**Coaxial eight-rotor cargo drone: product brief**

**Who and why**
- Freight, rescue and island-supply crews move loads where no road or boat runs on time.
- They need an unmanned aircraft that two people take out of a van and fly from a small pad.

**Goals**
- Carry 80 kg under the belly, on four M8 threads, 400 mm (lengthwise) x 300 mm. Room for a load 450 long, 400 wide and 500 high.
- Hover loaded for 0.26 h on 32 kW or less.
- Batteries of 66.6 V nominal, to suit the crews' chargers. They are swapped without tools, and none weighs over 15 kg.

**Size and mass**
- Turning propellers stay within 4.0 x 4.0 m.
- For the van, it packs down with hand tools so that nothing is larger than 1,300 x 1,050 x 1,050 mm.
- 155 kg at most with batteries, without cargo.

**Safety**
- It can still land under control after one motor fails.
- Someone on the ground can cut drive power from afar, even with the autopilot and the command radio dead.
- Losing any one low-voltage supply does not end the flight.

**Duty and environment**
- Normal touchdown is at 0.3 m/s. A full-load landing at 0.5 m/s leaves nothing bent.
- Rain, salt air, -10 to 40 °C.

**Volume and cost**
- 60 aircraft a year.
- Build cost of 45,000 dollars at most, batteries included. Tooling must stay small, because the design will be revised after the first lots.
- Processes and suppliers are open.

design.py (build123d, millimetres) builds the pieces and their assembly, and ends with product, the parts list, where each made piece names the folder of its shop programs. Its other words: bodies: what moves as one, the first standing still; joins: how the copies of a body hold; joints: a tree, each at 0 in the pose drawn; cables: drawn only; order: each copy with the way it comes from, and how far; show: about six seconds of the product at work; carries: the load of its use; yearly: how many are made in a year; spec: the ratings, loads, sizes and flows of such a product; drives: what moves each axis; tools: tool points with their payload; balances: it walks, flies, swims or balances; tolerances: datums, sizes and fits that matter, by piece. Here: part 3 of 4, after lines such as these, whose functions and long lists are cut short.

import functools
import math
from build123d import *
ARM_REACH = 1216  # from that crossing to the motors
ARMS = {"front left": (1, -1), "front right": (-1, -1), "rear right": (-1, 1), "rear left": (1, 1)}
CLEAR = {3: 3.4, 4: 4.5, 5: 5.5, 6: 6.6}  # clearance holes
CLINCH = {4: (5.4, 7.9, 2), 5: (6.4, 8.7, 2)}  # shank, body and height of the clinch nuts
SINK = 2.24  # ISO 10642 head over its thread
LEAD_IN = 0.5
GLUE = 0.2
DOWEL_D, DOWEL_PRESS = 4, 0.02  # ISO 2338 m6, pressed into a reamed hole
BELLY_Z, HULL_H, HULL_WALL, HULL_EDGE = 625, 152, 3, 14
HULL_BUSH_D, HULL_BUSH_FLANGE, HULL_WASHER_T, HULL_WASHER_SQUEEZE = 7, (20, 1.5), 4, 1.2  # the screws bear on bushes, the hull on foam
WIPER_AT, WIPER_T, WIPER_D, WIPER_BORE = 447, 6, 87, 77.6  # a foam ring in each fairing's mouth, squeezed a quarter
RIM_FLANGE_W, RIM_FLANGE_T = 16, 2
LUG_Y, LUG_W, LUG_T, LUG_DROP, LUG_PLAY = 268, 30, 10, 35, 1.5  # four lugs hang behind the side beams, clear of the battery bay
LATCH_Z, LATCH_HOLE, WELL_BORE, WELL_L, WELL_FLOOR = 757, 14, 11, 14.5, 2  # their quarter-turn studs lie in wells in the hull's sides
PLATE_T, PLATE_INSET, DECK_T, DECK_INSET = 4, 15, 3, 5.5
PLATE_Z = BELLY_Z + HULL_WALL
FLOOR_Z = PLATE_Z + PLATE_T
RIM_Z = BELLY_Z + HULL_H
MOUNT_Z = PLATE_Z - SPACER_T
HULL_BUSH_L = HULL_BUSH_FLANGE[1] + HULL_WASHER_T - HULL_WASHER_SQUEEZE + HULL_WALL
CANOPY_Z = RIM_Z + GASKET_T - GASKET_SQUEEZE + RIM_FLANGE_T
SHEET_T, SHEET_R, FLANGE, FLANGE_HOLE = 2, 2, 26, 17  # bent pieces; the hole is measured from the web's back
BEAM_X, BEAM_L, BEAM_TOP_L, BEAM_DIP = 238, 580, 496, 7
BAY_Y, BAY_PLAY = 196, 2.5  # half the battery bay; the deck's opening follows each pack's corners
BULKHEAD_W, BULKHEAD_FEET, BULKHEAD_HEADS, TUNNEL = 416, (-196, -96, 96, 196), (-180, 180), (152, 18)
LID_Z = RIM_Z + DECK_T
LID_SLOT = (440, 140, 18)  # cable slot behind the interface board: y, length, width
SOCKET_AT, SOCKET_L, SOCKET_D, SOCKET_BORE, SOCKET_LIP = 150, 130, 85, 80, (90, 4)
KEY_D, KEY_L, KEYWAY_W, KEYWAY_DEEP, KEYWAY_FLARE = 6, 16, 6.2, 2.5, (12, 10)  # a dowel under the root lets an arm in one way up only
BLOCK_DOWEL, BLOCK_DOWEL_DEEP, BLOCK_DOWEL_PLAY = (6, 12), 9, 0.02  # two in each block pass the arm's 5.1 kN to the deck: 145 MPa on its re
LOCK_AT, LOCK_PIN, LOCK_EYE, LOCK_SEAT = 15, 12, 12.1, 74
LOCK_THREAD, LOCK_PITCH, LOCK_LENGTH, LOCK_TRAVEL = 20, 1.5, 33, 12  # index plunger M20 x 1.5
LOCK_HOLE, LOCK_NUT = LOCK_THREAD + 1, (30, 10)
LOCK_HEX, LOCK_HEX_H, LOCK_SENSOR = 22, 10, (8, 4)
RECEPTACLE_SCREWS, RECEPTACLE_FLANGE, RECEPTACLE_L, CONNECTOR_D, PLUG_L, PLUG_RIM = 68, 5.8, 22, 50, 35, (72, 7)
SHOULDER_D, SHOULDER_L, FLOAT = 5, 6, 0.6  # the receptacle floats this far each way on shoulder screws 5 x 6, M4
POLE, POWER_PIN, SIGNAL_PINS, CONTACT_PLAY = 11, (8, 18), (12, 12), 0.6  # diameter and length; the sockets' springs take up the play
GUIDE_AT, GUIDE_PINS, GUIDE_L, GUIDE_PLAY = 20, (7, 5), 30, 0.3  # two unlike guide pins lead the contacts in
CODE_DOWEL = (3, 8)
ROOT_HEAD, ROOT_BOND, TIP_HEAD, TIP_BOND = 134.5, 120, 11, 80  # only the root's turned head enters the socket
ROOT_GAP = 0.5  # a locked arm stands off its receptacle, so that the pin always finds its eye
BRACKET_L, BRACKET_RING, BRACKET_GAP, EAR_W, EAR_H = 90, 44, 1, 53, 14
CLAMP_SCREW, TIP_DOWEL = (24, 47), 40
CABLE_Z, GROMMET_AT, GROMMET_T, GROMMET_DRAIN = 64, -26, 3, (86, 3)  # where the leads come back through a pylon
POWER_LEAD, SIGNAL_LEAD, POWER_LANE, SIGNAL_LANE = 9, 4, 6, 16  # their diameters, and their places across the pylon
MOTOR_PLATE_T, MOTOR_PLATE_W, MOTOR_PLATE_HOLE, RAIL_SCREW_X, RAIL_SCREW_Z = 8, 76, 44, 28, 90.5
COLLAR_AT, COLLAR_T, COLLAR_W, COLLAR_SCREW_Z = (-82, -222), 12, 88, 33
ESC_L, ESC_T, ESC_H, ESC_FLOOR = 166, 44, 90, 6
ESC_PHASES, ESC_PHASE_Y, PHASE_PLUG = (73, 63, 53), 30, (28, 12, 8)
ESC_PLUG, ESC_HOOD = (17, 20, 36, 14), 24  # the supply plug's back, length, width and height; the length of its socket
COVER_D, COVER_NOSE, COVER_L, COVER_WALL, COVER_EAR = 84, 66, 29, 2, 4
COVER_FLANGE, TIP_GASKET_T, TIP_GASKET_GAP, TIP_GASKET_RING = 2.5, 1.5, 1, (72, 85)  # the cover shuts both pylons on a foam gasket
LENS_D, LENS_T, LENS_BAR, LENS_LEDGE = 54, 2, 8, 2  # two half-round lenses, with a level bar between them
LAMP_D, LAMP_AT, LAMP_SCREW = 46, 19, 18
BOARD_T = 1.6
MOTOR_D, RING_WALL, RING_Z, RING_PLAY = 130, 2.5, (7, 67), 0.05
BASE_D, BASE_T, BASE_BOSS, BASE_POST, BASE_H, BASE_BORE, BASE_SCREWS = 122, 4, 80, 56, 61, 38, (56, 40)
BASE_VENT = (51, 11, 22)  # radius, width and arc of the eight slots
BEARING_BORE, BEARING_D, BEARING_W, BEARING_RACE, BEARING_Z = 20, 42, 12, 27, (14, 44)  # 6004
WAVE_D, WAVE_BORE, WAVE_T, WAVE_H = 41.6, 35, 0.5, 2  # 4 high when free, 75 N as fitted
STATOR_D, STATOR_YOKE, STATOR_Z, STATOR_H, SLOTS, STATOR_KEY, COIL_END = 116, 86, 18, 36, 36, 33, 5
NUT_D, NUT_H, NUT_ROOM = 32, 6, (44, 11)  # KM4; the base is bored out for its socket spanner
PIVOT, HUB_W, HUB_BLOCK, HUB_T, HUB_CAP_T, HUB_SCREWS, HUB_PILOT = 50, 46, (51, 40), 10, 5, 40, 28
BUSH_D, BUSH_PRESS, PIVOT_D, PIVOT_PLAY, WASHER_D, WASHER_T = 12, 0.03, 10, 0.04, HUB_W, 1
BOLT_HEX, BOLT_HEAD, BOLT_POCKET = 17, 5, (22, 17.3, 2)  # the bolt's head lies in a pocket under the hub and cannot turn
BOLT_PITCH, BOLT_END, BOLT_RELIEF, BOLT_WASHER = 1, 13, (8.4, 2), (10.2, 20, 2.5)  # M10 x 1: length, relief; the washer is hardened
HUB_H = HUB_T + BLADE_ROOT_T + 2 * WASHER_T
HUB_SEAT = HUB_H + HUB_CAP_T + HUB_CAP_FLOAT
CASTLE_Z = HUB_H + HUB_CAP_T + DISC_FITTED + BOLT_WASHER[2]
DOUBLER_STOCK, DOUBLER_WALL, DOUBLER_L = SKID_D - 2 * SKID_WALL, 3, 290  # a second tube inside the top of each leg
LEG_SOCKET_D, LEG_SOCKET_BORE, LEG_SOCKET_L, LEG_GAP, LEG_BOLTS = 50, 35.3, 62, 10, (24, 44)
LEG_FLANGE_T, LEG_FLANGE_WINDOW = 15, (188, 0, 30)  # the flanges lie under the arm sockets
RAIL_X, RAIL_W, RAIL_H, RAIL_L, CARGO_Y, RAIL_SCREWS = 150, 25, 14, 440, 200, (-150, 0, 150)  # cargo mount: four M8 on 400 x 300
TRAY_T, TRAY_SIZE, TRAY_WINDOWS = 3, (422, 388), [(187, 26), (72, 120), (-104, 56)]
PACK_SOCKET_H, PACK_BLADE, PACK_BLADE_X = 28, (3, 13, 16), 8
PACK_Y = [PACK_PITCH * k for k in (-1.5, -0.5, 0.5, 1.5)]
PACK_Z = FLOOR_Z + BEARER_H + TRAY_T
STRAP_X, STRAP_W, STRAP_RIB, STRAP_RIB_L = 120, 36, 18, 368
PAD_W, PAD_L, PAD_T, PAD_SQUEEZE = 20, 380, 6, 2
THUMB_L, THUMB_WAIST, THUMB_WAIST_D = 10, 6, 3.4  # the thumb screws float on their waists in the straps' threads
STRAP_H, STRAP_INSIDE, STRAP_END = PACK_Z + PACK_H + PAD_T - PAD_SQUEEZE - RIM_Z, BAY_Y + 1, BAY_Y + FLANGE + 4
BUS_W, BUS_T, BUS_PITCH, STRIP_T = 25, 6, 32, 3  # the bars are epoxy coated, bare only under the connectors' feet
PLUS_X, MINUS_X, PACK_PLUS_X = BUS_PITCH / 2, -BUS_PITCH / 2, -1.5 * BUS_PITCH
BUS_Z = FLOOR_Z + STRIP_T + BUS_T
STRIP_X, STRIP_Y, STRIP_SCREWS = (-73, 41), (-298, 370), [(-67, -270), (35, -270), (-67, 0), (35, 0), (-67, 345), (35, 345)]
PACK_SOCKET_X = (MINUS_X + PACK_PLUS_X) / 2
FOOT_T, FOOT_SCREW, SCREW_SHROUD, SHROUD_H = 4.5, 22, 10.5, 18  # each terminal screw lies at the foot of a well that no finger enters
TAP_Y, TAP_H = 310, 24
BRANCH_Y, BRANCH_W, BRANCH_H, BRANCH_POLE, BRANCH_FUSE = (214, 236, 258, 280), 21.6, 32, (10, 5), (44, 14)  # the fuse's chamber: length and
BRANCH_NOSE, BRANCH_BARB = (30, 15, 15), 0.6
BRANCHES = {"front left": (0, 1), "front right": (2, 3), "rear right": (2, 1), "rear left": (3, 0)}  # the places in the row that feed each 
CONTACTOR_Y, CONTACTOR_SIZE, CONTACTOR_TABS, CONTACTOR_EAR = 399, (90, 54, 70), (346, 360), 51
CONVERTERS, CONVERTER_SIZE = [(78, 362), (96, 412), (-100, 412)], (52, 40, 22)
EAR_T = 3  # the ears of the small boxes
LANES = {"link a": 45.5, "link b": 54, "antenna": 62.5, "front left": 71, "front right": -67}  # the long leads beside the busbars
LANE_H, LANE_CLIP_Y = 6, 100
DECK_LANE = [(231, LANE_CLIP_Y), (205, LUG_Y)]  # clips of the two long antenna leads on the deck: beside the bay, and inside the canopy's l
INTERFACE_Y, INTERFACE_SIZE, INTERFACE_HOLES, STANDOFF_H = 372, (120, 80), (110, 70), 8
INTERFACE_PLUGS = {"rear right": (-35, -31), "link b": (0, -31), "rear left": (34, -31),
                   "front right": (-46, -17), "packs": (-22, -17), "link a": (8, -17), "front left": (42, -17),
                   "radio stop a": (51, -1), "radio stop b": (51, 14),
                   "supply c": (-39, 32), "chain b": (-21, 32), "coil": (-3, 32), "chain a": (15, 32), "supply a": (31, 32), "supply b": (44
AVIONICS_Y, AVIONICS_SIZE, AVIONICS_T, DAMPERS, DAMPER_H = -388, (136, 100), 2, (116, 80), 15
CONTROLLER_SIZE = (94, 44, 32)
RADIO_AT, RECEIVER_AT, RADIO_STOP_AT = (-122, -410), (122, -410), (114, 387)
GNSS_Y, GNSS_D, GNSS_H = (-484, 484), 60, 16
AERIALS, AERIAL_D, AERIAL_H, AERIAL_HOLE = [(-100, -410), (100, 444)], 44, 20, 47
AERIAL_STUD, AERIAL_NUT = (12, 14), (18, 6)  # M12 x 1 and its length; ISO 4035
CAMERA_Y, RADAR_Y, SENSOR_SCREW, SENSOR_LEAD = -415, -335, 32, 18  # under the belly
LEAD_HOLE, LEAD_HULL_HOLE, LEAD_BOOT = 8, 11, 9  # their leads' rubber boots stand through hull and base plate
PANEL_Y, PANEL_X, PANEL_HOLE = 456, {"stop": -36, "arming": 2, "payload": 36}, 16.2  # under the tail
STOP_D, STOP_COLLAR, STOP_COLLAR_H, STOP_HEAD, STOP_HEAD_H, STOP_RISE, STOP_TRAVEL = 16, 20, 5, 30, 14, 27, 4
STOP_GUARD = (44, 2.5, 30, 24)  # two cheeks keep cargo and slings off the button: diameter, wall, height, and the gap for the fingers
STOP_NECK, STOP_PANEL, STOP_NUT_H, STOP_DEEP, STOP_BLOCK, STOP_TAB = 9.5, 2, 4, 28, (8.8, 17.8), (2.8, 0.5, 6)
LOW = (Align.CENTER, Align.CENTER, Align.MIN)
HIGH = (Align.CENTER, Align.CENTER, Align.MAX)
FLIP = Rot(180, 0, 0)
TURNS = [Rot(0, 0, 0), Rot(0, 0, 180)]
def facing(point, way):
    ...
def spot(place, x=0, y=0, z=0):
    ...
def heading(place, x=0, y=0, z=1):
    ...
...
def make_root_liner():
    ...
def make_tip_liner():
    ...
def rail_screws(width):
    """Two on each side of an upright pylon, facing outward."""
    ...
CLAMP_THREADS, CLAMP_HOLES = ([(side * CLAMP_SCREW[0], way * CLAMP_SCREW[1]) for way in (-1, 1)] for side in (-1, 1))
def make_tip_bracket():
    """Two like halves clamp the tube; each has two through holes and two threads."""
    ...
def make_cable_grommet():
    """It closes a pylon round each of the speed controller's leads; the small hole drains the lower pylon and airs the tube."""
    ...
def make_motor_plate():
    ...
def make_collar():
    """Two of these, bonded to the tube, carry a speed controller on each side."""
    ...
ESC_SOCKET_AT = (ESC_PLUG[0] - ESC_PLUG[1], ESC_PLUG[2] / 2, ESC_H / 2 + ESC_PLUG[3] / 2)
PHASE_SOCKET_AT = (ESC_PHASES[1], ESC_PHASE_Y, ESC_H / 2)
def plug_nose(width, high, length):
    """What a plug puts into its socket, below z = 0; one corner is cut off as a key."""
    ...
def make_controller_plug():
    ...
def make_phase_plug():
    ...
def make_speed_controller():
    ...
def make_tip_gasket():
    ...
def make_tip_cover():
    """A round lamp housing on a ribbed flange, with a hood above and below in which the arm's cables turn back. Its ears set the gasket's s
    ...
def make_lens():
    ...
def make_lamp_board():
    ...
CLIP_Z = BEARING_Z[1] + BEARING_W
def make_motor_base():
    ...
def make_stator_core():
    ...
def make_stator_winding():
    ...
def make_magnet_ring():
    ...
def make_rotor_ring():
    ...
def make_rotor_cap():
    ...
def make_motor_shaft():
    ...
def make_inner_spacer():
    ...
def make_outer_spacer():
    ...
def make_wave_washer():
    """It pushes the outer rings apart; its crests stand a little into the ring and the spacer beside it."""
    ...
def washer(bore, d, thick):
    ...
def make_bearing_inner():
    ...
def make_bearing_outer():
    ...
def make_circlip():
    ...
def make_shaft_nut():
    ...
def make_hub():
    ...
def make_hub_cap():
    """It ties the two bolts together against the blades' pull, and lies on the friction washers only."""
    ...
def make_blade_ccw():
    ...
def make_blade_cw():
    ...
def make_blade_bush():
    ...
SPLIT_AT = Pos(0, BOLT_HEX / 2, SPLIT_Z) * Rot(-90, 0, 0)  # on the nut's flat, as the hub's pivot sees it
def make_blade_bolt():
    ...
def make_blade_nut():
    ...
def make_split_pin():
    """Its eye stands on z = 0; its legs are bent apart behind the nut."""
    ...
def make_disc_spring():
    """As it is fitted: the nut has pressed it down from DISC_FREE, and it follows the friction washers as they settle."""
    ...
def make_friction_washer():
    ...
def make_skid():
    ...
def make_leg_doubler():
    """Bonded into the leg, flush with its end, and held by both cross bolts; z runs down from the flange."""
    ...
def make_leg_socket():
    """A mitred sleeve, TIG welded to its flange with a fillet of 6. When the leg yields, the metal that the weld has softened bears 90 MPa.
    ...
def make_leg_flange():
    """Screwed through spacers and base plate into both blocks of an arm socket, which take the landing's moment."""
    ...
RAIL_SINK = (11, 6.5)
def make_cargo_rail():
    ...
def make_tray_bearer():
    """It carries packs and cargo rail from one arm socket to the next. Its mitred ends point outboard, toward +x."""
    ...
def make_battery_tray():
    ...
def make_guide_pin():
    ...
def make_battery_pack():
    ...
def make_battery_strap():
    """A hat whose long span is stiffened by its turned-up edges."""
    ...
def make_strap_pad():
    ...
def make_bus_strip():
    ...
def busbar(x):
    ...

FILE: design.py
def make_switched_bar():
    return busbar(PLUS_X)


def make_minus_bar():
    return busbar(MINUS_X)


def make_pack_bar():
    return busbar(PACK_PLUS_X)


def bus_connector(deep, high):
    """A shrouded two-pole connector that is screwed across two neighbouring bars."""
    with BuildPart(mode=Mode.PRIVATE) as body:
        Box(BUS_PITCH + BUS_W, deep, high, align=LOW)
        with Locations((0, 0, high)), GridLocations(2 * FOOT_SCREW, 0, 2, 1):
            CounterBoreHole(CLEAR[5] / 2, SCREW_SHROUD / 2, high - FOOT_T)
    return body.part


def make_pack_socket():
    """Its contacts lie deep in two slots."""
    thick, wide, deep = PACK_BLADE
    with BuildPart() as socket:
        add(bus_connector(20, PACK_SOCKET_H))
        chamfer(socket.faces().sort_by(Axis.Z)[-1].outer_wire().edges(), 1)
        with Locations((0, 0, PACK_SOCKET_H)), GridLocations(2 * PACK_BLADE_X, 0, 2, 1):
            Box(thick, wide + 1.5, deep + 1, align=HIGH, mode=Mode.SUBTRACT)
    return socket.part


def make_supply_tap():
    return bus_connector(20, TAP_H)


BRANCH_END = (BUS_PITCH + BUS_W) / 2


def make_branch_socket():
    with BuildPart() as socket:
        add(bus_connector(BRANCH_W, SHROUD_H))
        with Locations((-BRANCH_END, 0, SHROUD_H)):
            Box(BRANCH_FUSE[0], BRANCH_W, BRANCH_FUSE[1], align=(Align.MAX, Align.CENTER, Align.MAX))  # it holds a strip fuse 41 x 12
        with Locations((0, 0, SHROUD_H)):
            add(plug_nose(*BRANCH_NOSE), mode=Mode.SUBTRACT)
        with Locations((BRANCH_END, 0, 8)):
            Box(BRANCH_BARB + GLUE, 10, 2, align=(Align.MIN, Align.CENTER, Align.MIN))  # the latch hooks under this
    return socket.part


def make_branch_plug():
    """Its head covers both terminal screws."""
    arm, tip = BRANCH_END + BRANCH_BARB + 2 * GLUE, 4
    with BuildPart() as plug:
        with Locations((0, 0, SHROUD_H)):
            Box(2 * BRANCH_END, BRANCH_W - 1, BRANCH_H - SHROUD_H, align=LOW)
            add(plug_nose(*BRANCH_NOSE))
        with BuildSketch(Plane.XZ):
            Polygon((BRANCH_END, BRANCH_H), (BRANCH_END, BRANCH_H - 3), (arm, BRANCH_H - 3), (arm, 8), (BRANCH_END + GLUE, 8), (arm, tip), (arm + 1.5, tip),
                    (arm + 1.5, BRANCH_H), align=None)
        extrude(amount=5, both=True)
    return plug.part


def make_contactor():
    w, deep, high = CONTACTOR_SIZE
    with BuildPart() as contactor:
        Box(w, deep, high, align=LOW)
        fillet(contactor.edges().filter_by(Axis.Z), 4)
        for way in (-1, 1):
            with Locations((way * (CONTACTOR_EAR - 2), 16 * way, 0)):
                Box(16, 14, EAR_T, align=LOW)
            with Locations((way * CONTACTOR_EAR, 16 * way, EAR_T)):
                Hole(CLEAR[3] / 2, EAR_T)
            with Locations((way * BUS_PITCH, -deep / 2, BUS_Z - FLOOR_Z)):
                Box(20, CONTACTOR_Y - deep / 2 - CONTACTOR_TABS[0] + 8, SHROUD_H, align=(Align.CENTER, Align.MAX, Align.MIN))  # shrouded terminals
            with Locations(*[(way * BUS_PITCH, y - CONTACTOR_Y, BUS_Z - FLOOR_Z + SHROUD_H) for y in CONTACTOR_TABS]):
                CounterBoreHole(CLEAR[5] / 2, SCREW_SHROUD / 2, SHROUD_H - FOOT_T)
    return contactor.part


def eared_box(ribs):
    w, deep, high = CONVERTER_SIZE
    with BuildPart(mode=Mode.PRIVATE) as box:
        Box(2 * BOX_EAR + 10, 14, EAR_T, align=LOW)
        Box(w, deep, high, align=LOW)
        with GridLocations(2 * BOX_EAR, 0, 2, 1):
            Hole(CLEAR[3] / 2)
        with Locations((0, 0, high)), GridLocations(0, 6, 1, ribs):
            Box(w - 20, 3, 6, mode=Mode.SUBTRACT)
    return box.part


def make_converter():
    return eared_box(6)


def make_radio():
    return eared_box(4)


def make_radio_stop():
    return eared_box(1)


def make_satellite_receiver():
    return eared_box(2)


def make_interface_board():
    with BuildPart() as board:
        with BuildSketch():
            RectangleRounded(*INTERFACE_SIZE, 3)
            add(holes((grid(*INTERFACE_HOLES), 3.2)), mode=Mode.SUBTRACT)
        extrude(amount=BOARD_T)
    return board.part


def make_avionics_tray():
    with BuildPart() as tray:
        with BuildSketch():
            RectangleRounded(*AVIONICS_SIZE, 10)
            add(holes((grid(*DAMPERS), CLEAR[3])), mode=Mode.SUBTRACT)
        extrude(amount=AVIONICS_T)
    return tray.part


def make_flight_controller():
    w, deep, high = CONTROLLER_SIZE
    with BuildPart() as controller:
        Box(w, deep, high / 2, align=LOW)
        Box(38, 38, high, align=LOW)  # the damped inertial sensors
        fillet(controller.edges().filter_by(Axis.Z), 2.5)
    return controller.part


def make_damper():
    with BuildPart() as damper:
        add(turned([(0, -6), (1.2, -6), (1.5, -5.7), (1.5, 0), (6, 0), (6, 1.5), (5, DAMPER_H / 2), (6, DAMPER_H - 1.5), (6, DAMPER_H),
                    (1.5, DAMPER_H), (1.5, DAMPER_H - 5), (0, DAMPER_H - 5)]))
    return damper.part


def make_cable_clip():
    with BuildPart() as clip:
        with BuildSketch(Plane.XZ):
            Rectangle(8, LANE_H + 4, align=(Align.CENTER, Align.MIN))
            with Locations((0, LANE_H)):
                Circle(2.6, mode=Mode.SUBTRACT)
                Rectangle(2, LANE_H, align=(Align.CENTER, Align.MIN), mode=Mode.SUBTRACT)
        extrude(amount=9, both=True)
    return clip.part


def make_satellite_antenna():
    with BuildPart() as antenna:
        Cylinder(GNSS_D / 2, GNSS_H, align=LOW)
        fillet(antenna.edges().group_by(Axis.Z)[-1], 8)
    return antenna.part


def make_radio_antenna():
    """Its two leads leave through the stud."""
    with BuildPart() as antenna:
        Cylinder(AERIAL_D / 2, AERIAL_H, align=HIGH)
        fillet(antenna.edges().group_by(Axis.Z)[0], 8)
        Cylinder(AERIAL_STUD[0] / 2, AERIAL_STUD[1], align=LOW)
        chamfer(antenna.edges().group_by(Axis.Z)[-1], LEAD_IN)
    return antenna.part


def sensor_box(deep, high, lead):
    with BuildPart(mode=Mode.PRIVATE) as box:
        Box(2 * SENSOR_SCREW + 12, 16, EAR_T, align=LOW)
        Box(2 * SENSOR_SCREW - 12, deep, high, align=LOW)
        chamfer(box.edges().group_by(Axis.Z)[-1], 3)
        with GridLocations(2 * SENSOR_SCREW, 0, 2, 1):
            Hole(CLEAR[4] / 2)
        with Locations((0, -lead, 0)):
            Cylinder(LEAD_HOLE / 2 - 0.3, LEAD_BOOT, align=HIGH)
    return box.part


def make_camera():
    with BuildPart() as camera:
        add(sensor_box(36, 22, 0))
        with Locations(facing((0, 12, 11), (0, 1, 0.2))):
            Cylinder(7, 14, align=LOW)
    return camera.part


def make_radar():
    return sensor_box(56, 12, SENSOR_LEAD)


def panel_body(collar, deep):
    """A part for a 16 panel hole: its collar on z = 0, thread and contacts behind."""
    return turned([(0, -deep), (7, -deep), (7, -11), (8, -10), (8, 0), (10, 0), (10, collar - 1), (9, collar), (0, collar)])


def make_stop_body():
    with BuildPart() as body:
        Cylinder(STOP_COLLAR / 2, STOP_COLLAR_H, align=LOW)
        fillet(body.edges().group_by(Axis.Z)[-1], 1.2)
        Cylinder(STOP_D / 2, STOP_NECK, align=HIGH)
        with Locations((0, 0, STOP_COLLAR_H)):
            Hole(6.7, STOP_TRAVEL + 1)
    return body.part


def make_stop_head():
    with BuildPart() as head:
        with Locations((0, 0, STOP_RISE)):
            Cylinder(STOP_HEAD / 2, STOP_HEAD_H, align=HIGH)
        fillet(head.edges().group_by(Axis.Z)[-1], STOP_HEAD_H / 2)
        fillet(head.edges().group_by(Axis.Z)[0], 1.5)
        with Locations((0, 0, STOP_COLLAR_H - 0.8)):
            Cylinder(6.55, STOP_RISE - STOP_HEAD_H, align=LOW)
    return head.part


def make_stop_nut():
    with BuildPart() as nut:
        with Locations((0, 0, -STOP_PANEL - STOP_NUT_H)):
            add(washer(STOP_D, STOP_COLLAR, STOP_NUT_H))
            with PolarLocations(STOP_COLLAR / 2, 12):
                Cylinder(1, STOP_NUT_H, align=LOW, mode=Mode.SUBTRACT)
    return nut.part


def make_stop_contacts():
    (wide, long), tab = STOP_BLOCK, STOP_TAB[0]
    with BuildPart() as contacts:
        with Locations((0, 0, -STOP_NECK)):
            Box(STOP_COLLAR, STOP_COLLAR, 6, align=HIGH)
            fillet(contacts.edges().filter_by(Axis.Z), 2)
            with GridLocations(wide, 0, 2, 1):
                Box(wide - 0.3, long, STOP_DEEP - STOP_NECK, align=HIGH)
        with Locations((0, 0, -STOP_DEEP)), GridLocations(wide, 1.6 * tab, 2, 4):
            Box(*STOP_TAB, align=HIGH)
    return contacts.part


def make_stop_guard():
    d, wall, high, gap = STOP_GUARD
    with BuildPart() as guard:
        add(washer(d - 2 * wall, d, high))
        Box(gap, 2 * d, high, align=LOW, mode=Mode.SUBTRACT)
        add(washer(STOP_COLLAR + 0.6, d, wall))
        fillet(guard.faces().filter_by(Axis.Z).group_by(Axis.Z)[-1].edges().filter_by(GeomType.CIRCLE), 1)
    return guard.part


def make_arming_switch():
    """Its knob takes a quarter turn, which no knock gives it."""
    with BuildPart() as switch:
        add(panel_body(2, STOP_DEEP))
        Cylinder(7, 6, align=LOW)
        Box(4, 13, 14, align=LOW)
        fillet(switch.edges().group_by(Axis.Z)[-1], 1)
    return switch.part


def make_payload_socket():
    with BuildPart() as socket:
        add(panel_body(8, 16))
        with Locations((0, 0, 8)):
            Hole(6, 6)
    return socket.part


# ======== Standard parts
def screw(d, length, head, key_at):
    """head: the (radius, z) outline from the shank's top to the axis; key_at: the top of its hexagon socket."""
    with BuildPart(mode=Mode.PRIVATE) as part:
        add(turned([(0, -length), (0.4 * d, -length), (d / 2, 0.1 * d - length), *head]))
        with BuildSketch(Plane.XY.offset(key_at)):
            RegularPolygon(0.32 * d, 6, major_radius=False)
        extrude(amount=-0.4 * d, mode=Mode.SUBTRACT)
    return part.part


def cap_screw(d, length):
    r = {3: 5.5, 4: 7, 5: 8.5, 6: 10}[d] / 2
    return screw(d, length, [(d / 2, 0), (r, 0), (r, 0.9 * d), (r - 0.1 * d, d), (0, d)], d)


def button_screw(d, length):
    r, high = {3: 5.7, 4: 7.6, 5: 9.5, 6: 10.5}[d] / 2, 0.55 * d
    return screw(d, length, [(d / 2, 0), (r, 0), (r, 0.15 * high), (0.9 * r, 0.4 * high), (0.68 * r, 0.78 * high), (0.42 * r, high), (0, high)], high)


def sunk_screw(d, length):
    return screw(d, length, [(d / 2, (1 - SINK) * d / 2), (SINK * d / 2, 0), (0, 0)], 0)


def make_shoulder_screw():
    with BuildPart() as shoulder:
        add(turned([(0, -8), (1.6, -8), (2, -7.6), (2, -2), (1.5, -2), (1.5, 0), (SHOULDER_D / 2, 0), (SHOULDER_D / 2, SHOULDER_L), (4.5, SHOULDER_L),
                    (4.5, SHOULDER_L + 4), (0, SHOULDER_L + 4)]))
        with BuildSketch(Plane.XY.offset(SHOULDER_L + 4)):
            RegularPolygon(2.5 / 2, 6, major_radius=False)
        extrude(amount=-2, mode=Mode.SUBTRACT)
    return shoulder.part


def hex_nut(d, flats, high):
    with BuildPart(mode=Mode.PRIVATE) as nut:
        with BuildSketch():
            RegularPolygon(flats / 2, 6, major_radius=False)
        extrude(amount=high)
        Hole(d / 2)
    return nut.part


def lock_nut(d, flats, high, total):
    with BuildPart(mode=Mode.PRIVATE) as nut:
        add(hex_nut(d, flats, high))
        Cylinder(0.46 * flats, total, align=LOW)
        Hole(d / 2)
    return nut.part


def clinch_nut(d):
    shank, body, high = CLINCH[d]
    return turned([(d / 2, -0.9), (shank / 2, -0.9), (shank / 2, 0), (body / 2, 0), (body / 2, high), (d / 2, high)])


def dowel(d, length):
    return turned([(0, 0), (0.4 * d, 0), (d / 2, 0.1 * d), (d / 2, length - 0.1 * d), (0.4 * d, length), (0, length)])


def make_lamp_screw():
    return turned([(0, -6.5), (0.2, -6.5), (1.1, -4.8), (1.1, 0), (2.1, 0), (2.1, 1), (1.4, 1.8), (0, 1.8)])


def make_thumb_screw():
    with BuildPart() as thumb:
        add(turned([(0, -THUMB_L), (2, -THUMB_L), (2.5, 0.5 - THUMB_L), (2.5, -THUMB_WAIST), (THUMB_WAIST_D / 2, -THUMB_WAIST), (THUMB_WAIST_D / 2, 0),
                    (5, 0), (5, 7.5), (10, 7.5), (10, 11.5), (0, 11.5)]))
        with PolarLocations(10, 24):
            Box(0.8, 0.8, 30, rotation=(0, 0, 45), mode=Mode.SUBTRACT)
    return thumb.part


def make_standoff():
    with BuildPart() as standoff:
        with BuildSketch():
            RegularPolygon(5.5 / 2, 6, major_radius=False)
        extrude(amount=STANDOFF_H)
        Cylinder(3 / 2, 6, align=HIGH)
        with Locations((0, 0, STANDOFF_H)):
            Hole(3 / 2, 6)
    return standoff.part


def each(piece, places, then=Pos()):
    return [place * then * piece for place in places]


def level(spots, z):
    return [Pos(x, y, z) for x, y in spots]


def within(places, inner):
    return [place * here for place in places for here in inner]


if __name__ == "__main__":
    ccw, cw = make_blade_ccw(), make_blade_cw()
    assembly = Compound(children=[
        Pos(0, 0, BELLY_Z) * make_hull(),  # Hull-1
        Pos(0, 0, CANOPY_Z + GLUE / 2) * make_canopy(),  # Canopy-1
        Pos(0, 0, CANOPY_Z - RIM_FLANGE_T) * make_canopy_flange(),  # Canopy flange-1
        Pos(0, 0, RIM_Z) * make_gasket(),  # Gasket-1
        *each(make_canopy_lug(), LUGS),  # Canopy lug
        *each(make_stud_catch(), LATCHES),  # Stud catch
        *each(make_screw_well(), LATCHES, Pos(0, 0, SHEET_T)),  # Screw well
        *each(make_canopy_stud(), LATCHES, Pos(0, 0, SHEET_T + WELL_FLOOR)),  # Canopy stud
        *each(make_hull_spacer(), level(SPACER_SPOTS, MOUNT_Z)),  # Hull spacer
        *each(make_hull_bush(), level(HULL_SPOTS, PLATE_Z - HULL_BUSH_L)),  # Hull bush
        *each(make_hull_washer(), level(HULL_SPOTS, PLATE_Z - HULL_BUSH_L + HULL_BUSH_FLANGE[1])),  # Hull washer
        *each(button_screw(4, 16), level(HULL_SPOTS, PLATE_Z - HULL_BUSH_L), FLIP),  # Hull screw
        *each(clinch_nut(4), level(HULL_SPOTS, FLOOR_Z)),  # Hull nut
        *each(make_vent_mesh(), level(VENT_SPOTS, PLATE_Z)),  # Vent mesh
        *each(make_arm_wiper(), ROOTS, Pos(WIPER_AT, 0, 0) * UPRIGHT),  # Arm wiper
        *each(make_fairing_left(), ROOTS[1::2]),  # Fairing left
        *each(make_fairing_right(), ROOTS[::2]),  # Fairing right
        Pos(0, 0, PLATE_Z) * make_base_plate(),  # Base plate-1
        Pos(0, 0, RIM_Z - DECK_T) * make_deck(),  # Deck-1
        Pos(0, 0, RIM_Z) * make_service_lid(),  # Service lid-1
        *each(button_screw(3, 6), level(LID_SPOTS, LID_Z)),  # Lid screw
        *each(make_hatch_guard(), TURNS, Pos(0, 0, RIM_Z)),  # Hatch guard
        Pos(0, 0, LID_Z) * make_slot_guard(),  # Slot guard-1
        *each(make_cable_clip(), LANE_CLIPS + DECK_CLIPS),  # Cable clip
        *each(make_side_beam(), TURNS, Pos(BEAM_X, 0, FLOOR_Z)),  # Side beam
        *each(make_bulkhead(), TURNS, Pos(0, BAY_Y, FLOOR_Z)),  # Bulkhead
        *each(clinch_nut(4), level(LOWER_NUTS, FLOOR_Z + SHEET_T) + within(level(UPPER_NUTS, RIM_Z - DECK_T - SHEET_T), [FLIP])),  # Frame nut
        *each(clinch_nut(5), level(STRAP_SPOTS, RIM_Z - DECK_T - SHEET_T), FLIP),  # Strap nut
        *each(sunk_screw(4, 10), level(LOWER_NUTS + BEARER_SPOTS, PLATE_Z), FLIP),  # Floor screw
        *each(button_screw(4, 8), level(UPPER_NUTS, RIM_Z)),  # Deck screw
        *each(sunk_screw(5, 12), level(SOLE_SPOTS, PLATE_Z), FLIP),  # Lower block screw
        *each(button_screw(5, 12), level(BLOCK_SPOTS, RIM_Z)),  # Upper block screw
        *each(make_inner_block(), INNER_BLOCKS),  # Inner block
        *each(make_outer_block(), OUTER_BLOCKS),  # Outer block
        *each(dowel(*BLOCK_DOWEL), BLOCK_DOWELS, Pos(0, 0, -BLOCK_DOWEL_DEEP)),  # Block dowel
        *each(cap_screw(6, 50), PINCHES),  # Pinch screw
        *each(dowel(KEY_D, KEY_L), SOCKETS, Pos(KEY_AT, 0, -KEY_TIP) * FLIP),  # Socket key
        *each(make_socket_sleeve(), SOCKETS, UPRIGHT),  # Socket sleeve
        *each(make_arm_receptacle(), CONNECTORS),  # Arm receptacle
        *each(make_shoulder_screw(), within(CONNECTORS, level(RECEPTACLE_HOLES, 0)), FLIP),  # Receptacle screw
        *each(make_lock_body(), LOCKS),  # Lock body
        *each(make_lock_pin(), LOCKS),  # Lock pin
        *each(hex_nut(LOCK_THREAD, *LOCK_NUT), level(plan_of(LOCKS), RIM_Z)),  # Plunger nut
        *each(make_skid(), SKIDS),  # Skid
        *each(make_leg_doubler(), LEG_SOCKETS),  # Leg doubler
        *each(make_leg_socket(), LEG_SOCKETS),  # Leg socket
        *each(make_leg_flange(), LEG_FLANGES),  # Leg flange
        *each(cap_screw(6, 60), LEG_BOLT_PLACES, Pos(0, 0, LEG_SOCKET_D / 2)),  # Leg bolt
        *each(lock_nut(6, 10, 5.2, 7), LEG_BOLT_PLACES, FLIP * Pos(0, 0, LEG_SOCKET_D / 2)),  # Leg nut
        *each(cap_screw(6, 35), level(LEG_SPOTS, MOUNT_Z - LEG_FLANGE_T), FLIP),  # Skid screw
        *each(make_cargo_rail(), level([(RAIL_X, 0), (-RAIL_X, 0)], MOUNT_Z - RAIL_H)),  # Cargo rail
        *each(cap_screw(6, 25), level(RAIL_SPOTS, MOUNT_Z - RAIL_H + RAIL_SINK[1]), FLIP),  # Rail screw
        *each(make_tray_bearer(), TURNS, Pos(RAIL_X, 0, FLOOR_Z)),  # Tray bearer
        *each(button_screw(6, 25), level(BEARER_ENDS, FLOOR_Z), FLIP),  # Bearer screw
        Pos(0, 0, PACK_Z - TRAY_T) * make_battery_tray(),  # Battery tray-1
        *each(sunk_screw(4, 10), level(TRAY_SPOTS, PACK_Z)),  # Tray screw
        *each(make_guide_pin(), level(PIN_SPOTS, PACK_Z)),  # Guide pin
        *each(sunk_screw(4, 10), level(PIN_SPOTS, PACK_Z - TRAY_T), FLIP),  # Pin screw
        *each(make_battery_pack(), level([(0, y) for y in PACK_Y], PACK_Z)),  # Battery pack
        *each(make_battery_strap(), level([(-STRAP_X, 0), (STRAP_X, 0)], RIM_Z)),  # Battery strap
        *each(make_strap_pad(), level([(-STRAP_X, 0), (STRAP_X, 0)], RIM_Z + STRAP_H - PAD_T)),  # Strap pad
        *each(make_thumb_screw(), level(STRAP_SPOTS, RIM_Z + SHEET_T)),  # Thumb screw
        Pos(0, 0, FLOOR_Z) * make_bus_strip(),  # Bus strip-1
        Pos(PLUS_X, 0, BUS_Z - BUS_T) * make_switched_bar(),  # Switched bar-1
        Pos(MINUS_X, 0, BUS_Z - BUS_T) * make_minus_bar(),  # Minus bar-1
        Pos(PACK_PLUS_X, 0, BUS_Z - BUS_T) * make_pack_bar(),  # Pack bar-1
        *each(make_pack_socket(), level(PACK_SPOTS, BUS_Z)),  # Pack socket
        *each(make_branch_socket(), level(BRANCH_SPOTS, BUS_Z)),  # Branch socket
        *each(make_branch_plug(), level(BRANCH_SPOTS, BUS_Z)),  # Branch plug
        Pos(PACK_SOCKET_X, TAP_Y, BUS_Z) * make_supply_tap(),  # Supply tap-1
        Pos(MINUS_X, CONTACTOR_Y, FLOOR_Z) * make_contactor(),  # Contactor-1
        *each(button_screw(5, 10), level(BUS_SPOTS, BUS_Z + FOOT_T)),  # Bus screw
        *each(make_converter(), level(CONVERTERS, FLOOR_Z)),  # Converter

        *each(button_screw(3, 6), level(STRIP_SCREWS + FLOOR_SPOTS, FLOOR_Z + EAR_T) + level(DECK_BOX_SPOTS, RIM_Z + EAR_T)),  # Box screw
        Pos(*RADIO_STOP_AT, RIM_Z) * make_radio_stop(),  # Radio stop-1
        *each(button_screw(3, 6), level(STOP_BOX_SPOTS, RIM_Z + EAR_T)),  # Radio stop screw
        *each(button_screw(3, 6), level(DAMPER_SPOTS, RIM_Z + DAMPER_H + AVIONICS_T)),  # Damper screw
        *each(make_standoff(), level(STANDOFF_SPOTS, RIM_Z)),  # Standoff
        Pos(0, INTERFACE_Y, RIM_Z + STANDOFF_H) * make_interface_board(),  # Interface board-1
        *each(cap_screw(3, 6), level(STANDOFF_SPOTS, RIM_Z + STANDOFF_H + BOARD_T)),  # Board screw
        *each(make_damper(), level(DAMPER_SPOTS, RIM_Z)),  # Damper
        Pos(0, AVIONICS_Y, RIM_Z + DAMPER_H) * make_avionics_tray(),  # Avionics tray-1
        Pos(0, AVIONICS_Y, RIM_Z + DAMPER_H + AVIONICS_T) * make_flight_controller(),  # Flight controller-1
        Pos(*RADIO_AT, RIM_Z) * make_radio(),  # Radio-1
        Pos(*RECEIVER_AT, RIM_Z) * make_satellite_receiver(),  # Satellite receiver-1
        *each(make_satellite_antenna(), [Pos(0, y, z) for y, z in zip(GNSS_Y, (RIM_Z, LID_Z))]),  # Satellite antenna
        *each(make_radio_antenna(), level(AERIALS, PLATE_Z)),  # Radio antenna
        *each(hex_nut(AERIAL_STUD[0], *AERIAL_NUT), level(AERIALS, FLOOR_Z)),  # Antenna nut
        Pos(0, CAMERA_Y, MOUNT_Z) * FLIP * make_camera(),  # Camera-1
        Pos(0, RADAR_Y, MOUNT_Z) * FLIP * make_radar(),  # Radar-1
        *each(button_screw(4, 12), level(SENSOR_SPOTS, MOUNT_Z - EAR_T), FLIP),  # Sensor screw
        PANELS["stop"] * make_stop_body(),  # Stop button body-1
        PANELS["stop"] * make_stop_head(),  # Stop button head-1
        PANELS["stop"] * Pos(0, 0, STOP_PANEL - HULL_WALL) * make_stop_nut(),  # Stop button nut-1
        PANELS["stop"] * make_stop_contacts(),  # Stop button contacts-1
        PANELS["stop"] * Rot(0, 0, 90) * make_stop_guard(),  # Stop guard-1
        PANELS["arming"] * make_arming_switch(),  # Arming switch-1
        PANELS["payload"] * make_payload_socket(),  # Payload socket-1
        *each(hex_nut(16, 19, 2.5), [PANELS["arming"], PANELS["payload"]], FLIP * Pos(0, 0, HULL_WALL)),  # Panel nut
        *each(make_arm_tube(), SOCKETS, UPRIGHT * Pos(0, 0, ROOT_GAP + ROOT_HEAD)),  # Arm tube
        *each(make_root_liner(), SOCKETS, UPRIGHT * Pos(0, 0, ROOT_GAP)),  # Root liner
        *each(make_arm_plug(), CONNECTORS, Pos(0, 0, ROOT_GAP)),  # Arm plug
        *each(dowel(*CODE_DOWEL), SOCKETS, UPRIGHT * Pos(0, 0, ROOT_GAP) * CODE_DOWEL_AT * Pos(0, 0, -LEAD_IN) * FLIP),  # Plug dowel
        *each(make_tip_liner(), TIP_FACES, Rot(0, 180, 0)),  # Tip liner
        *each(dowel(DOWEL_D, 10), TIPS, Pos(TIP_DOWEL, 0, BRACKET_RING - 10.5)),  # Tip dowel
        *each(make_tip_bracket(), HALVES),  # Tip bracket
        *each(make_cable_grommet(), PYLONS, Pos(GROMMET_AT, 0, 0) * UPRIGHT),  # Cable grommet
        *each(cap_screw(5, 25), within(HALVES, level(CLAMP_HOLES, EAR_H))),  # Clamp screw
        *each(make_collar(), within(TIPS, [Pos(x - COLLAR_T / 2, 0, 0) for x in COLLAR_AT]), UPRIGHT),  # Collar
        *each(make_speed_controller(), ESCS),  # Speed controller
        *each(make_controller_plug(), ESCS, Pos(*ESC_SOCKET_AT) * UPRIGHT),  # Controller plug
        *each(make_phase_plug(), ESCS, Pos(*PHASE_SOCKET_AT)),  # Phase plug
        *each(cap_screw(4, 12), within(ESCS, [facing((x, ESC_FLOOR, z), (0, 1, 0)) for x, z in ESC_HOLES])),  # Controller screw
        *each(make_tip_gasket(), GASKET_FACES),  # Tip gasket
        *each(make_tip_cover(), COVERS),  # Tip cover
        *each(make_lens(), within(COVERS, TURNS), Pos(0, 0, COVER_L - LENS_T)),  # Lens
        *each(make_lamp_board(), COVERS, Pos(0, 0, LAMP_AT)),  # Lamp board
        *each(make_lamp_screw(), within(COVERS, level(ring(2 * LAMP_SCREW, 2), LAMP_AT)), FLIP),  # Lamp screw
        *each(cap_screw(4, 12), within(COVERS, level(COVER_SCREWS, COVER_EAR))),  # Cover screw
        *each(make_motor_plate(), MOTORS),  # Motor plate
        *each(button_screw(4, 12), within(PYLONS, rail_screws(MOTOR_PLATE_W))),  # Plate screw
        *each(sunk_screw(6, 20), within(MOTORS, level(grid(*BASE_SCREWS), -MOTOR_PLATE_T)), FLIP),  # Motor screw
        *each(make_motor_base(), MOTORS),  # Motor base
        *each(dowel(DOWEL_D, 16), MOTORS, Pos(STATOR_KEY, 0, STATOR_Z - 8)),  # Stator key
        *each(make_stator_core(), MOTORS, Pos(0, 0, STATOR_Z)),  # Stator core
        *each(make_stator_winding(), MOTORS, Pos(0, 0, STATOR_Z)),  # Stator winding
        *each(make_bearing_outer(), within(MOTORS, [Pos(0, 0, z) for z in BEARING_Z])),  # Bearing outer ring
        *each(make_bearing_inner(), within(MOTORS, [Pos(0, 0, z) for z in BEARING_Z])),  # Bearing inner ring
        *each(make_inner_spacer(), MOTORS, Pos(0, 0, BEARING_Z[0] + BEARING_W)),  # Inner spacer
        *each(make_outer_spacer(), MOTORS, Pos(0, 0, BEARING_Z[0] + BEARING_W)),  # Outer spacer
        *each(make_wave_washer(), MOTORS, Pos(0, 0, BEARING_Z[1] - WAVE_H)),  # Wave washer
        *each(make_circlip(), MOTORS, Pos(0, 0, CLIP_Z)),  # Circlip
        *each(make_motor_shaft(), MOTORS),  # Motor shaft
        *each(make_shaft_nut(), MOTORS, Pos(0, 0, BEARING_Z[0] - NUT_H)),  # Shaft nut
        *each(make_rotor_cap(), MOTORS),  # Rotor cap
        *each(make_rotor_ring(), MOTORS, Pos(0, 0, RING_Z[0])),  # Rotor ring
        *each(make_magnet_ring(), MOTORS, Pos(0, 0, STATOR_Z)),  # Magnet ring
        *each(make_hub(), HUBS),  # Hub
        *each(make_hub_cap(), HUBS, Pos(0, 0, HUB_H)),  # Hub cap
        *each(cap_screw(5, 45), within(HUBS, level(HUB_SPOTS, HUB_SEAT))),  # Hub screw
        *each(make_blade_bolt(), PIVOTS, Pos(0, 0, BOLT_POCKET[2])),  # Blade bolt
        *each(make_disc_spring(), PIVOTS, Pos(0, 0, HUB_H + HUB_CAP_T)),  # Disc spring
        *each(washer(*BOLT_WASHER), PIVOTS, Pos(0, 0, CASTLE_Z - BOLT_WASHER[2])),  # Blade washer
        *each(make_blade_nut(), PIVOTS, Pos(0, 0, CASTLE_Z)),  # Blade nut
        *each(make_split_pin(), PIVOTS, SPLIT_AT),  # Split pin
        *each(make_friction_washer(), within(PIVOTS, [Pos(0, 0, z) for z in (HUB_T, HUB_H - WASHER_T)])),  # Friction washer
        *each(make_blade_bush(), PIVOTS, Pos(0, 0, HUB_T + WASHER_T)),  # Blade bush
        *[place * cw for place, clockwise in zip(BLADES, CLOCKWISE) if clockwise],  # Blade cw
        *[place * ccw for place, clockwise in zip(BLADES, CLOCKWISE) if not clockwise],  # Blade ccw
    ])


# ======== Cables
def run(body, d, finish, corners, place=Pos()):
    """A cable along straight lines whose corners are rounded to 3.25 diameters."""
    corners = [spot(place, *corner) for corner in corners]
    through = [(corners[0], (corners[1] - corners[0]).normalized())]
    for before, corner, after in zip(corners, corners[1:], corners[2:]):
        into, out = (corner - before).normalized(), (after - corner).normalized()
        half, radius = math.radians(into.get_angle(out)) / 2, 3.25 * d
        middle = corner + (out - into).normalized() * radius * (1 / math.cos(half) - 1)
        through += [(corner - into * radius * math.tan(half), into), *[(middle, (into + out).normalized())] * (half > 0.3),
                    (corner + out * radius * math.tan(half), out)]
    through.append((corners[-1], (corners[-1] - corners[-2]).normalized()))
    through = [step for k, step in enumerate(through) if k == 0 or (step[0] - through[k - 1][0]).length > 1]
    return {"d": d, "finish": f"{finish} rubber", "through": [[body, [round(v, 2) for v in point], [round(v, 4) for v in way]] for point, way in through]}


def arm_cables(k, arm):
    """Each controller's pair and signal lead run up the tube, turn in the cover's hood and come back through the pylon to its plug."""
    body, plug, turn, cables = f"{arm} arm", SOCKET_AT + ROOT_GAP + PLUG_L - ARM_REACH, 58, []
    back, high, low = sum(COLLAR_AT) / 2 + ESC_PLUG[0], ESC_SOCKET_AT[2], CABLE_Z - 6.5 * POWER_LEAD
    leads = [(POWER_LEAD, "black", (-POLE, POLE), -POWER_LANE, turn, -57, 13, 51), (POWER_LEAD, "red", (POLE, POLE), POWER_LANE, turn, -51, 18, 62),
             (SIGNAL_LEAD, "black", (GUIDE_AT, 0), SIGNAL_LANE, turn - 4, -47, 20, 73)]
    for n in (2 * k, 2 * k + 1):
        pylon, motor = (SIDES[n].inverse() * place for place in (PYLONS[n], MOTORS[n]))
        for d, finish, pole, lane, far, leaves, straight, end in leads:
            hairpin = [spot(pylon, x, lane, z) for x, z in ((plug + 130, low), (far, low), (far, CABLE_Z), (leaves, CABLE_Z))]
            cables.append(run(body, d, finish, [(plug, *pole), (plug + 30, *pole), *hairpin, (back + straight, end, high), (back, end, high)], SIDES[n]))
        for x, y in zip(ESC_PHASES, (10, 0, -10)):
            start = Vector(sum(COLLAR_AT) / 2 + x, COLLAR_W / 2 + ESC_PHASE_Y, ESC_H / 2 + PHASE_PLUG[2])
            cables.append(run(body, 6, "black", [start, start + Vector(0, 0, 17), spot(motor, 0.4 - BASE_VENT[0], y, -16),
                                                 spot(motor, 0.4 - BASE_VENT[0], y, STATOR_Z - COIL_END)], SIDES[n]))
    return cables + [run(body, 3, "black", [(plug, 0, 0), (BRACKET_L / 2 + TIP_GASKET_GAP + LAMP_AT, 0, 0)], TIPS[k])]


def board_plug(name, up=0):
    x, y = INTERFACE_PLUGS[name]
    return (x, INTERFACE_Y + y, RIM_Z + STANDOFF_H + BOARD_T + up)


def to_board(name, x, y, up=24):
    """The last corners of a lead that rises through the deck at x, y and drops into its plug."""
    return [(x, y, board_plug(name, up)[2]), board_plug(name, up), board_plug(name)]


def root_cables(k, arm):
    """One branch plug feeds the receptacle's upper row of pins, and so the upper motor; the other the lower row. Plus lies on one diagonal."""
    (sx, sy), back = ARMS[arm], -RECEPTACLE_L
    sensor, drop = LOCK_SEAT + LOCK_HEX_H / 2, back + 5
    cables = [run("frame", 3, "yellow", [(LOCK_AT - LOCK_HEX / 2 - LOCK_SENSOR[1], 0, sensor), (drop, 0, sensor), (drop, 0, CONNECTOR_D / 2)], SOCKETS[k])]
    for row, place in zip((1, -1), BRANCHES[arm]):
        for pole in (1, -1):
            start, bend = (spot(SOCKETS[k], x, pole * row * POLE, row * POLE) for x in (back, back - 22))
            x, y = pole * BRANCH_POLE[0], sy * BRANCH_Y[place] + sx * pole * row * BRANCH_POLE[1]
            cables.append(run("frame", POWER_LEAD, "red" if pole > 0 else "black", [start, bend, (x, y, bend.Z), (x, y, BUS_Z + BRANCH_H)]))
    start, bend = spot(SOCKETS[k], back), spot(SOCKETS[k], back - 17)
    if sy > 0:
        return cables + [run("frame", 5, "grey", [start, bend, *to_board(arm, bend.X, bend.Y, 35)])]
    lane, low, rise = LANES[arm], FLOOR_Z + STRIP_T * (sx < 0) + LANE_H, 298 - 5 * sx
    return cables + [run("frame", 5, "grey", [start, bend, (bend.X, bend.Y, low), (lane, -215, low), (lane, rise, low), *to_board(arm, lane, rise, 34)])]


def power_cables():
    """The converters' leads, and those of the stop chains, which come up through the lid's slot."""
    tap, top, slot, back = BUS_Z + TAP_H, FLOOR_Z + CONVERTER_SIZE[2], LID_SLOT[0], BELLY_Z + STOP_DEEP
    cables = [run("frame", 3, "grey", [(PACK_SOCKET_X, a + 10, BUS_Z + 3), (PACK_SOCKET_X, b - 10, BUS_Z + 3)]) for a, b in zip(PACK_Y, PACK_Y[1:])]
    cables.append(run("frame", 3, "grey", [(-40, PACK_Y[-1] + 10, BUS_Z + 2), (-40, TAP_Y - 10, BUS_Z + 2)]))
    cables.append(run("frame", 3, "grey", [(PACK_SOCKET_X, TAP_Y - 5, tap), *to_board("packs", PACK_SOCKET_X, TAP_Y - 5)]))
    for (x, y), lead, up in zip(CONVERTERS, (9, 3, -9), (18, 56, 24)):
        cables.append(run("frame", 4, "red", [(PACK_SOCKET_X + lead, TAP_Y + 4, tap), (PACK_SOCKET_X + lead, TAP_Y + 4, tap + up),
                                              (x - 21 * (x > 0) + 21 * (x < 0), y - 12, tap + up), (x - 21 * (x > 0) + 21 * (x < 0), y - 12, top)]))
    for (x, y), name in zip(CONVERTERS, ("supply a", "supply b", "supply c")):
        through = INTERFACE_PLUGS[name][0]
        cables.append(run("frame", 3, "red", [(x + 21, y, top), (x + 21, y, top + 60), (through, slot, top + 90), *to_board(name, through, slot, 18)]))
    x, y = CONVERTERS[2]
    cables.append(run("frame", 4, "red", [(x - 21, y, top), (x - 21, y, top + 30), (x, PANEL_Y - 16, top + 50), (PANEL_X["arming"], PANEL_Y - 10, top + 50),
                                          (PANEL_X["payload"], PANEL_Y, top + 50), (PANEL_X["payload"], PANEL_Y, BELLY_Z + 16)]))
    x, y, z = INTERFACE_PLUGS["coil"][0], CONTACTOR_Y + 20, FLOOR_Z + CONTACTOR_SIZE[2]
    cables.append(run("frame", 4, "black", [(x, y, z), (x, y, z + 20), (x, slot, z + 50), *to_board("coil", x, slot, 18)]))
    (x, y), wide = RADIO_STOP_AT, CONVERTER_SIZE[0] / 2
    for name, way in (("radio stop a", -1), ("radio stop b", 1)):
        lead = (x - wide + 5, y + 10 * way)
        cables.append(run("frame", 4, "yellow", [(*lead, RIM_Z + CONVERTER_SIZE[2]), *to_board(name, *lead, 28)]))
    switch, button, tab = PANEL_X["arming"], PANEL_X["stop"], STOP_BLOCK[0] / 2
    for name, start in (("chain a", switch + tab), ("chain b", button - tab)):
        x = INTERFACE_PLUGS[name][0]
        cables.append(run("frame", 3, "yellow", [(start, PANEL_Y, back), (start, PANEL_Y, 725), (x, slot, 755), *to_board(name, x, slot, 18)]))
    return cables + [run("frame", 3, "yellow", [(switch - tab, PANEL_Y, back), (switch - tab, PANEL_Y, back + 25), (button + tab, PANEL_Y, back + 25),
                                                (button + tab, PANEL_Y, back)])]


def antenna_cables():
    """Radio and radio stop each have a short lead to the nearer antenna, and a long one over the deck to the other."""
    (rx, ry), (sx, sy), deep, slot = RADIO_AT, RADIO_STOP_AT, CONVERTER_SIZE[1] / 2, LID_SLOT[0]
    (outer, _), (inner, _), low, high = *DECK_LANE, RIM_Z + LANE_H, LID_Z + 12
    front, rear = ([[(x + way * 2, y, 690), (x + way * 2, y, PLATE_Z + AERIAL_STUD[1])] for way in (-1, 1)] for x, y in AERIALS)
    half = [(outer, BAY_Y + 10), (inner, LUG_Y - 24), (inner, LUG_Y + 32)]
    left, right = ([(side * x, side * end * y, low) for end in (1, -1) for x, y in half[::-end]] for side in (1, -1))
    ways = [[(rx + 4, ry + deep, low), (rx + 4, -352, low), (-75, -333, low), (-36, -314, low), (-36, -314, 705), *front[0]],
            [(rx - 16, ry + deep, low), (rx - 16, -365, low), *right, (-105, slot, high), (-58, slot, high), (-58, slot, 755), (-58, 475, 735),
             (60, 475, 735), *rear[0]],
            [(sx - 16, sy + deep, high), (sx - 16, slot, high), (62, slot, high), (62, slot, 755), (AERIALS[1][0] + 2, slot - 4, 735), *rear[1]],
            [(sx + 16, sy - deep, low), (sx + 16, 350, low), *left, (150, -338, low), (80, -335, low), (28, -314, low), (28, -314, 690), *front[1]]]
    return [run("frame", 3, "black", corners) for corners in ways]


def avionics_cables():
    low, slot, antenna, cables = FLOOR_Z + LANE_H, LID_SLOT[0], LANES["antenna"], []
    unit, box, side, back = RIM_Z + DAMPER_H + AVIONICS_T + 8, RIM_Z + 11, CONTROLLER_SIZE[0] / 2, AVIONICS_Y + CONTROLLER_SIZE[1] / 2
    (rx, ry), (gx, gy), deep, wide = RADIO_AT, RECEIVER_AT, CONVERTER_SIZE[1] / 2, CONVERTER_SIZE[0] / 2
    for name, x, up in (("link a", 20, 44), ("link b", 32, 26)):
        cables.append(run("frame", 5, "grey", [(x, back, unit), (x, back + 22, unit), (LANES[name], -305, unit), (LANES[name], -305, low),
                                               (LANES[name], 305, low), *to_board(name, LANES[name], 305, up)]))
    cables.append(run("frame", 3, "black", [(GNSS_D / 2, GNSS_Y[1], LID_Z + 4), (53, GNSS_Y[1], LID_Z + 4), (53, slot + 20, LID_Z + 14),
                                            (53, slot, LID_Z + 14), (53, slot, 755), (antenna, 302, 755), (antenna, 302, low), (antenna, -308, low),
                                            (antenna, -308, box + 2), (gx, -345, box), (gx, gy + deep, box)]))
    cables.append(run("frame", 3, "black", [(GNSS_D / 2, GNSS_Y[0], RIM_Z + 4), (gx, GNSS_Y[0], RIM_Z + 4), (gx, gy - deep, RIM_Z + 4)]))
    for way, (x, y) in ((1, RECEIVER_AT), (-1, RADIO_AT)):
        cables.append(run("frame", 4, "grey", [(x - way * wide, y + 12, box + 6), (x - way * (wide + 7), y + 12, box + 6),
                                               (way * (side + 26), y + 12, unit), (way * side, y + 12, unit)]))
    (_, camera), (_, radar) = LEAD_SPOTS
    cables.append(run("frame", 4, "black", [(0, camera, MOUNT_Z + LEAD_BOOT), (0, camera, 690), (-50, -310, 740), (-50, -310, box + 4),
                                            (rx + 16, -345, box + 4), (rx + 16, ry + deep, box + 4)]))
    return cables + [run("frame", 4, "black", [(0, radar, MOUNT_Z + LEAD_BOOT), (0, radar, unit), (0, back, unit)])]


# ======== Product
def copies(name, k=0, per=1):
    """The copies of a piece that belong to the k-th unit."""
    return [f"{name}-{k * per + n + 1}" for n in range(per)]


def one(name, k):
    return f"{name}-{k + 1}"


def some(name, start, end):
    return [one(name, k) for k in range(start, end)]


def blade_name(k):
    return one("Blade cw" if CLOCKWISE[k] else "Blade ccw", CLOCKWISE[:k].count(CLOCKWISE[k]))


def fairing_name(k):
    return one("Fairing left" if k % 2 else "Fairing right", k // 2)


def put(names, way=None, travel=0):
    names = [names] if isinstance(names, str) else names
    return {"put": names, "from": [round(v, 5) for v in way], "travel": travel} if way is not None else {"put": names}


def group(name, steps, way, travel):
    return [{"group": name, "steps": steps}, put(f"@{name}", way, travel)]


UP, DOWN = Vector(0, 0, 1), Vector(0, 0, -1)
ROTORS = [f"{arm} {level_name} rotor" for arm in ARMS for level_name in ("upper", "lower")]
NUT_CARRIERS = [f"Side beam-{1 + (x < 0)}" if abs(x) > BULKHEAD_W / 2 else f"Bulkhead-{1 + (y < 0)}" for x, y in LOWER_NUTS + UPPER_NUTS]


def clinched(carrier):
    """A bent piece gets its nuts, the lower flange's first."""
    nuts = [k for k, name in enumerate(NUT_CARRIERS) if name == carrier]
    return [put(carrier), put([one("Frame nut", k) for k in nuts if k < len(LOWER_NUTS)], UP, 8),
            put([one("Frame nut", k) for k in nuts if k >= len(LOWER_NUTS)], DOWN, 8)]


def frame_steps():
    steps = [put("Base plate-1"), put(some("Hull nut", 0, len(HULL_SPOTS)), UP, 8), put(some("Hull spacer", 0, len(SPACER_SPOTS)), DOWN, 10),
             put(some("Radio antenna", 0, 2), DOWN, 20), put(some("Antenna nut", 0, 2), UP, 15)]
    steps += group("bus", [put("Bus strip-1"), put(["Switched bar-1", "Minus bar-1", "Pack bar-1"], UP, 10)], UP, 20)
    steps += [put(some("Pack socket", 0, 4) + ["Supply tap-1", "Contactor-1"] + some("Converter", 0, 3), UP, 30)]
    steps += [put(some("Box screw", 0, len(STRIP_SCREWS + FLOOR_SPOTS)), UP, 15), put(some("Branch socket", 0, len(BRANCH_SPOTS)), UP, 30),
              put(some("Bus screw", 0, len(BUS_SPOTS)), UP, 40), put(some("Branch plug", 0, len(BRANCH_SPOTS)), UP, 30),
              put(some("Tray bearer", 0, 2) + some("Cable clip", 0, len(LANE_CLIPS)), UP, 20)]
    for k in range(2):
        steps += group(f"beam {k + 1}", clinched(one("Side beam", k)), UP, 30)
        steps += group(f"bulkhead {k + 1}", [*clinched(one("Bulkhead", k)), put(copies("Strap nut", k, 2), DOWN, 8)], UP, 150)
    tray = [put("Battery tray-1"), put(some("Guide pin", 0, len(PIN_SPOTS)), UP, 10), put(some("Pin screw", 0, len(PIN_SPOTS)), DOWN, 15)]
    steps += [put(some("Floor screw", 0, len(LOWER_NUTS + BEARER_SPOTS)), DOWN, 15), *group("tray", tray, UP, 140), put(some("Tray screw", 0, 4), UP, 15)]
    for k, arm in enumerate(ARMS):
        inward = heading(SOCKETS[k], -1, 0, 0)
        socket = [put(one("Socket sleeve", k)), put(one("Outer block", k), inward, SOCKET_L), put(one("Inner block", k), inward, 40),
                  put(one("Socket key", k), DOWN, 50), put(copies("Block dowel", k, 4), UP, 15), put(copies("Pinch screw", k, 2), UP, 60),
                  put(one("Arm receptacle", k), inward, 35), put(copies("Receptacle screw", k, 4), inward, 20)]
        steps += group(f"{arm} socket", socket, UP, 150)
    steps += [put("Deck-1", UP, 30), put(some("Lower block screw", 0, 16), DOWN, 20), put(some("Bearer screw", 0, len(BEARER_ENDS)), DOWN, 30),
              put(some("Deck screw", 0, len(UPPER_NUTS)) + some("Upper block screw", 0, 16), UP, 15)]
    lid = [put("Service lid-1"), put(["Slot guard-1", "Satellite antenna-2"], UP, 15)]
    boxes = ["Radio-1", "Radio stop-1", "Satellite receiver-1", "Satellite antenna-1", *some("Hatch guard", 0, 2), *some("Damper", 0, 4),
             *some("Standoff", 0, 4), *some("Cable clip", len(LANE_CLIPS), len(LANE_CLIPS + DECK_CLIPS))]
    first = len(STRIP_SCREWS + FLOOR_SPOTS)
    screws = (some("Lid screw", 0, len(LID_SPOTS)) + some("Box screw", first, first + len(DECK_BOX_SPOTS)) + some("Radio stop screw", 0, 2)
              + some("Damper screw", 0, 4) + some("Board screw", 0, 4))
    return steps + [*group("lid", lid, UP, 20), put(boxes, UP, 15), put(["Avionics tray-1", "Interface board-1"], UP, 15),
                    put("Flight controller-1", UP, 15), put(screws, UP, 15)]


def skid_steps(k):
    steps = [put(one("Skid", k))]
    for n in (2 * k, 2 * k + 1):
        across = heading(LEG_BOLT_PLACES[2 * n])
        steps.append(put(one("Leg doubler", n), -heading(LEG_SOCKETS[n]), DOUBLER_L + 10))
        steps += group(f"leg socket {n + 1}", [put(one("Leg socket", n)), put(one("Leg flange", n), UP, 10)], -heading(LEG_SOCKETS[n]), 70)
        steps += [put(copies("Leg bolt", n, 2), across, 65), put(copies("Leg nut", n, 2), -across, 12)]
    return steps

def motor_steps(n):
    out = heading(MOTORS[n])
    rotor = [put(one("Rotor cap", n)), put(one("Motor shaft", n), out, 80), put(one("Rotor ring", n), -out, 20), put(one("Magnet ring", n), -out, 60)]
    return [put(one("Motor base", n)), put(one("Stator key", n), out, 15),
            put([one("Bearing outer ring", 2 * n), one("Bearing inner ring", 2 * n)], out, 50), put([one("Inner spacer", n), one("Outer spacer", n)], out, 40),
            put(one("Wave washer", n), out, 25),
            put([one("Bearing outer ring", 2 * n + 1), one("Bearing inner ring", 2 * n + 1)], out, 20), put(one("Circlip", n), out, 10),
            put([one("Stator core", n), one("Stator winding", n)], out, 55), *group(ROTORS[n], rotor, out, 65), put(one("Shaft nut", n), -out, 20),
            put(one("Motor plate", n), -out, 10), put(copies("Motor screw", n, 4), -out, 25)]


def arm_steps(k, arm):
    out, cover = heading(TIPS[k], 1, 0, 0), [put(one("Tip cover", k))]
    steps = [put(one("Arm tube", k)), put(one("Root liner", k), -out, 130), put(one("Arm plug", k), -out, 40),
             put(one("Plug dowel", k), heading(TIPS[k], 0, 1, 0), 15), put(one("Tip liner", k), out, 90),
             put(one("Collar", 2 * k + 1), out, 290), put(one("Collar", 2 * k), out, 150), put(one("Tip dowel", k), UP, 15)]
    steps += [put(one("Tip bracket", 2 * k), UP, 50), put(one("Tip bracket", 2 * k + 1), DOWN, 50), put(copies("Clamp screw", 2 * k, 2), UP, 30),
              put(copies("Clamp screw", 2 * k + 1, 2), DOWN, 30)]
    steps.append(put(copies("Cable grommet", k, 2), out, BRACKET_L))
    for n in (2 * k, 2 * k + 1):
        across, side = heading(PYLONS[n], 0, 1, 0), heading(SIDES[n], 0, 1, 0)
        steps += [*group(f"{ROTORS[n]} motor", motor_steps(n), out, 100), put(copies("Plate screw", 2 * n, 2), across, 15),
                  put(copies("Plate screw", 2 * n + 1, 2), -across, 15)]
        steps += [put([one(part, n) for part in ("Speed controller", "Controller plug", "Phase plug")], side, 20),
                  put(copies("Controller screw", n, 4), side, 55)]
    cover += [put(copies("Lens", k, 2), out, 5), put(one("Lamp board", k), -out, 30), put(copies("Lamp screw", k, 2), -out, 10),
              put(one("Tip gasket", k), -out, 10)]
    return steps + [*group(f"{arm} lamp", cover, out, 20), put(copies("Cover screw", k, 2), out, 15)]
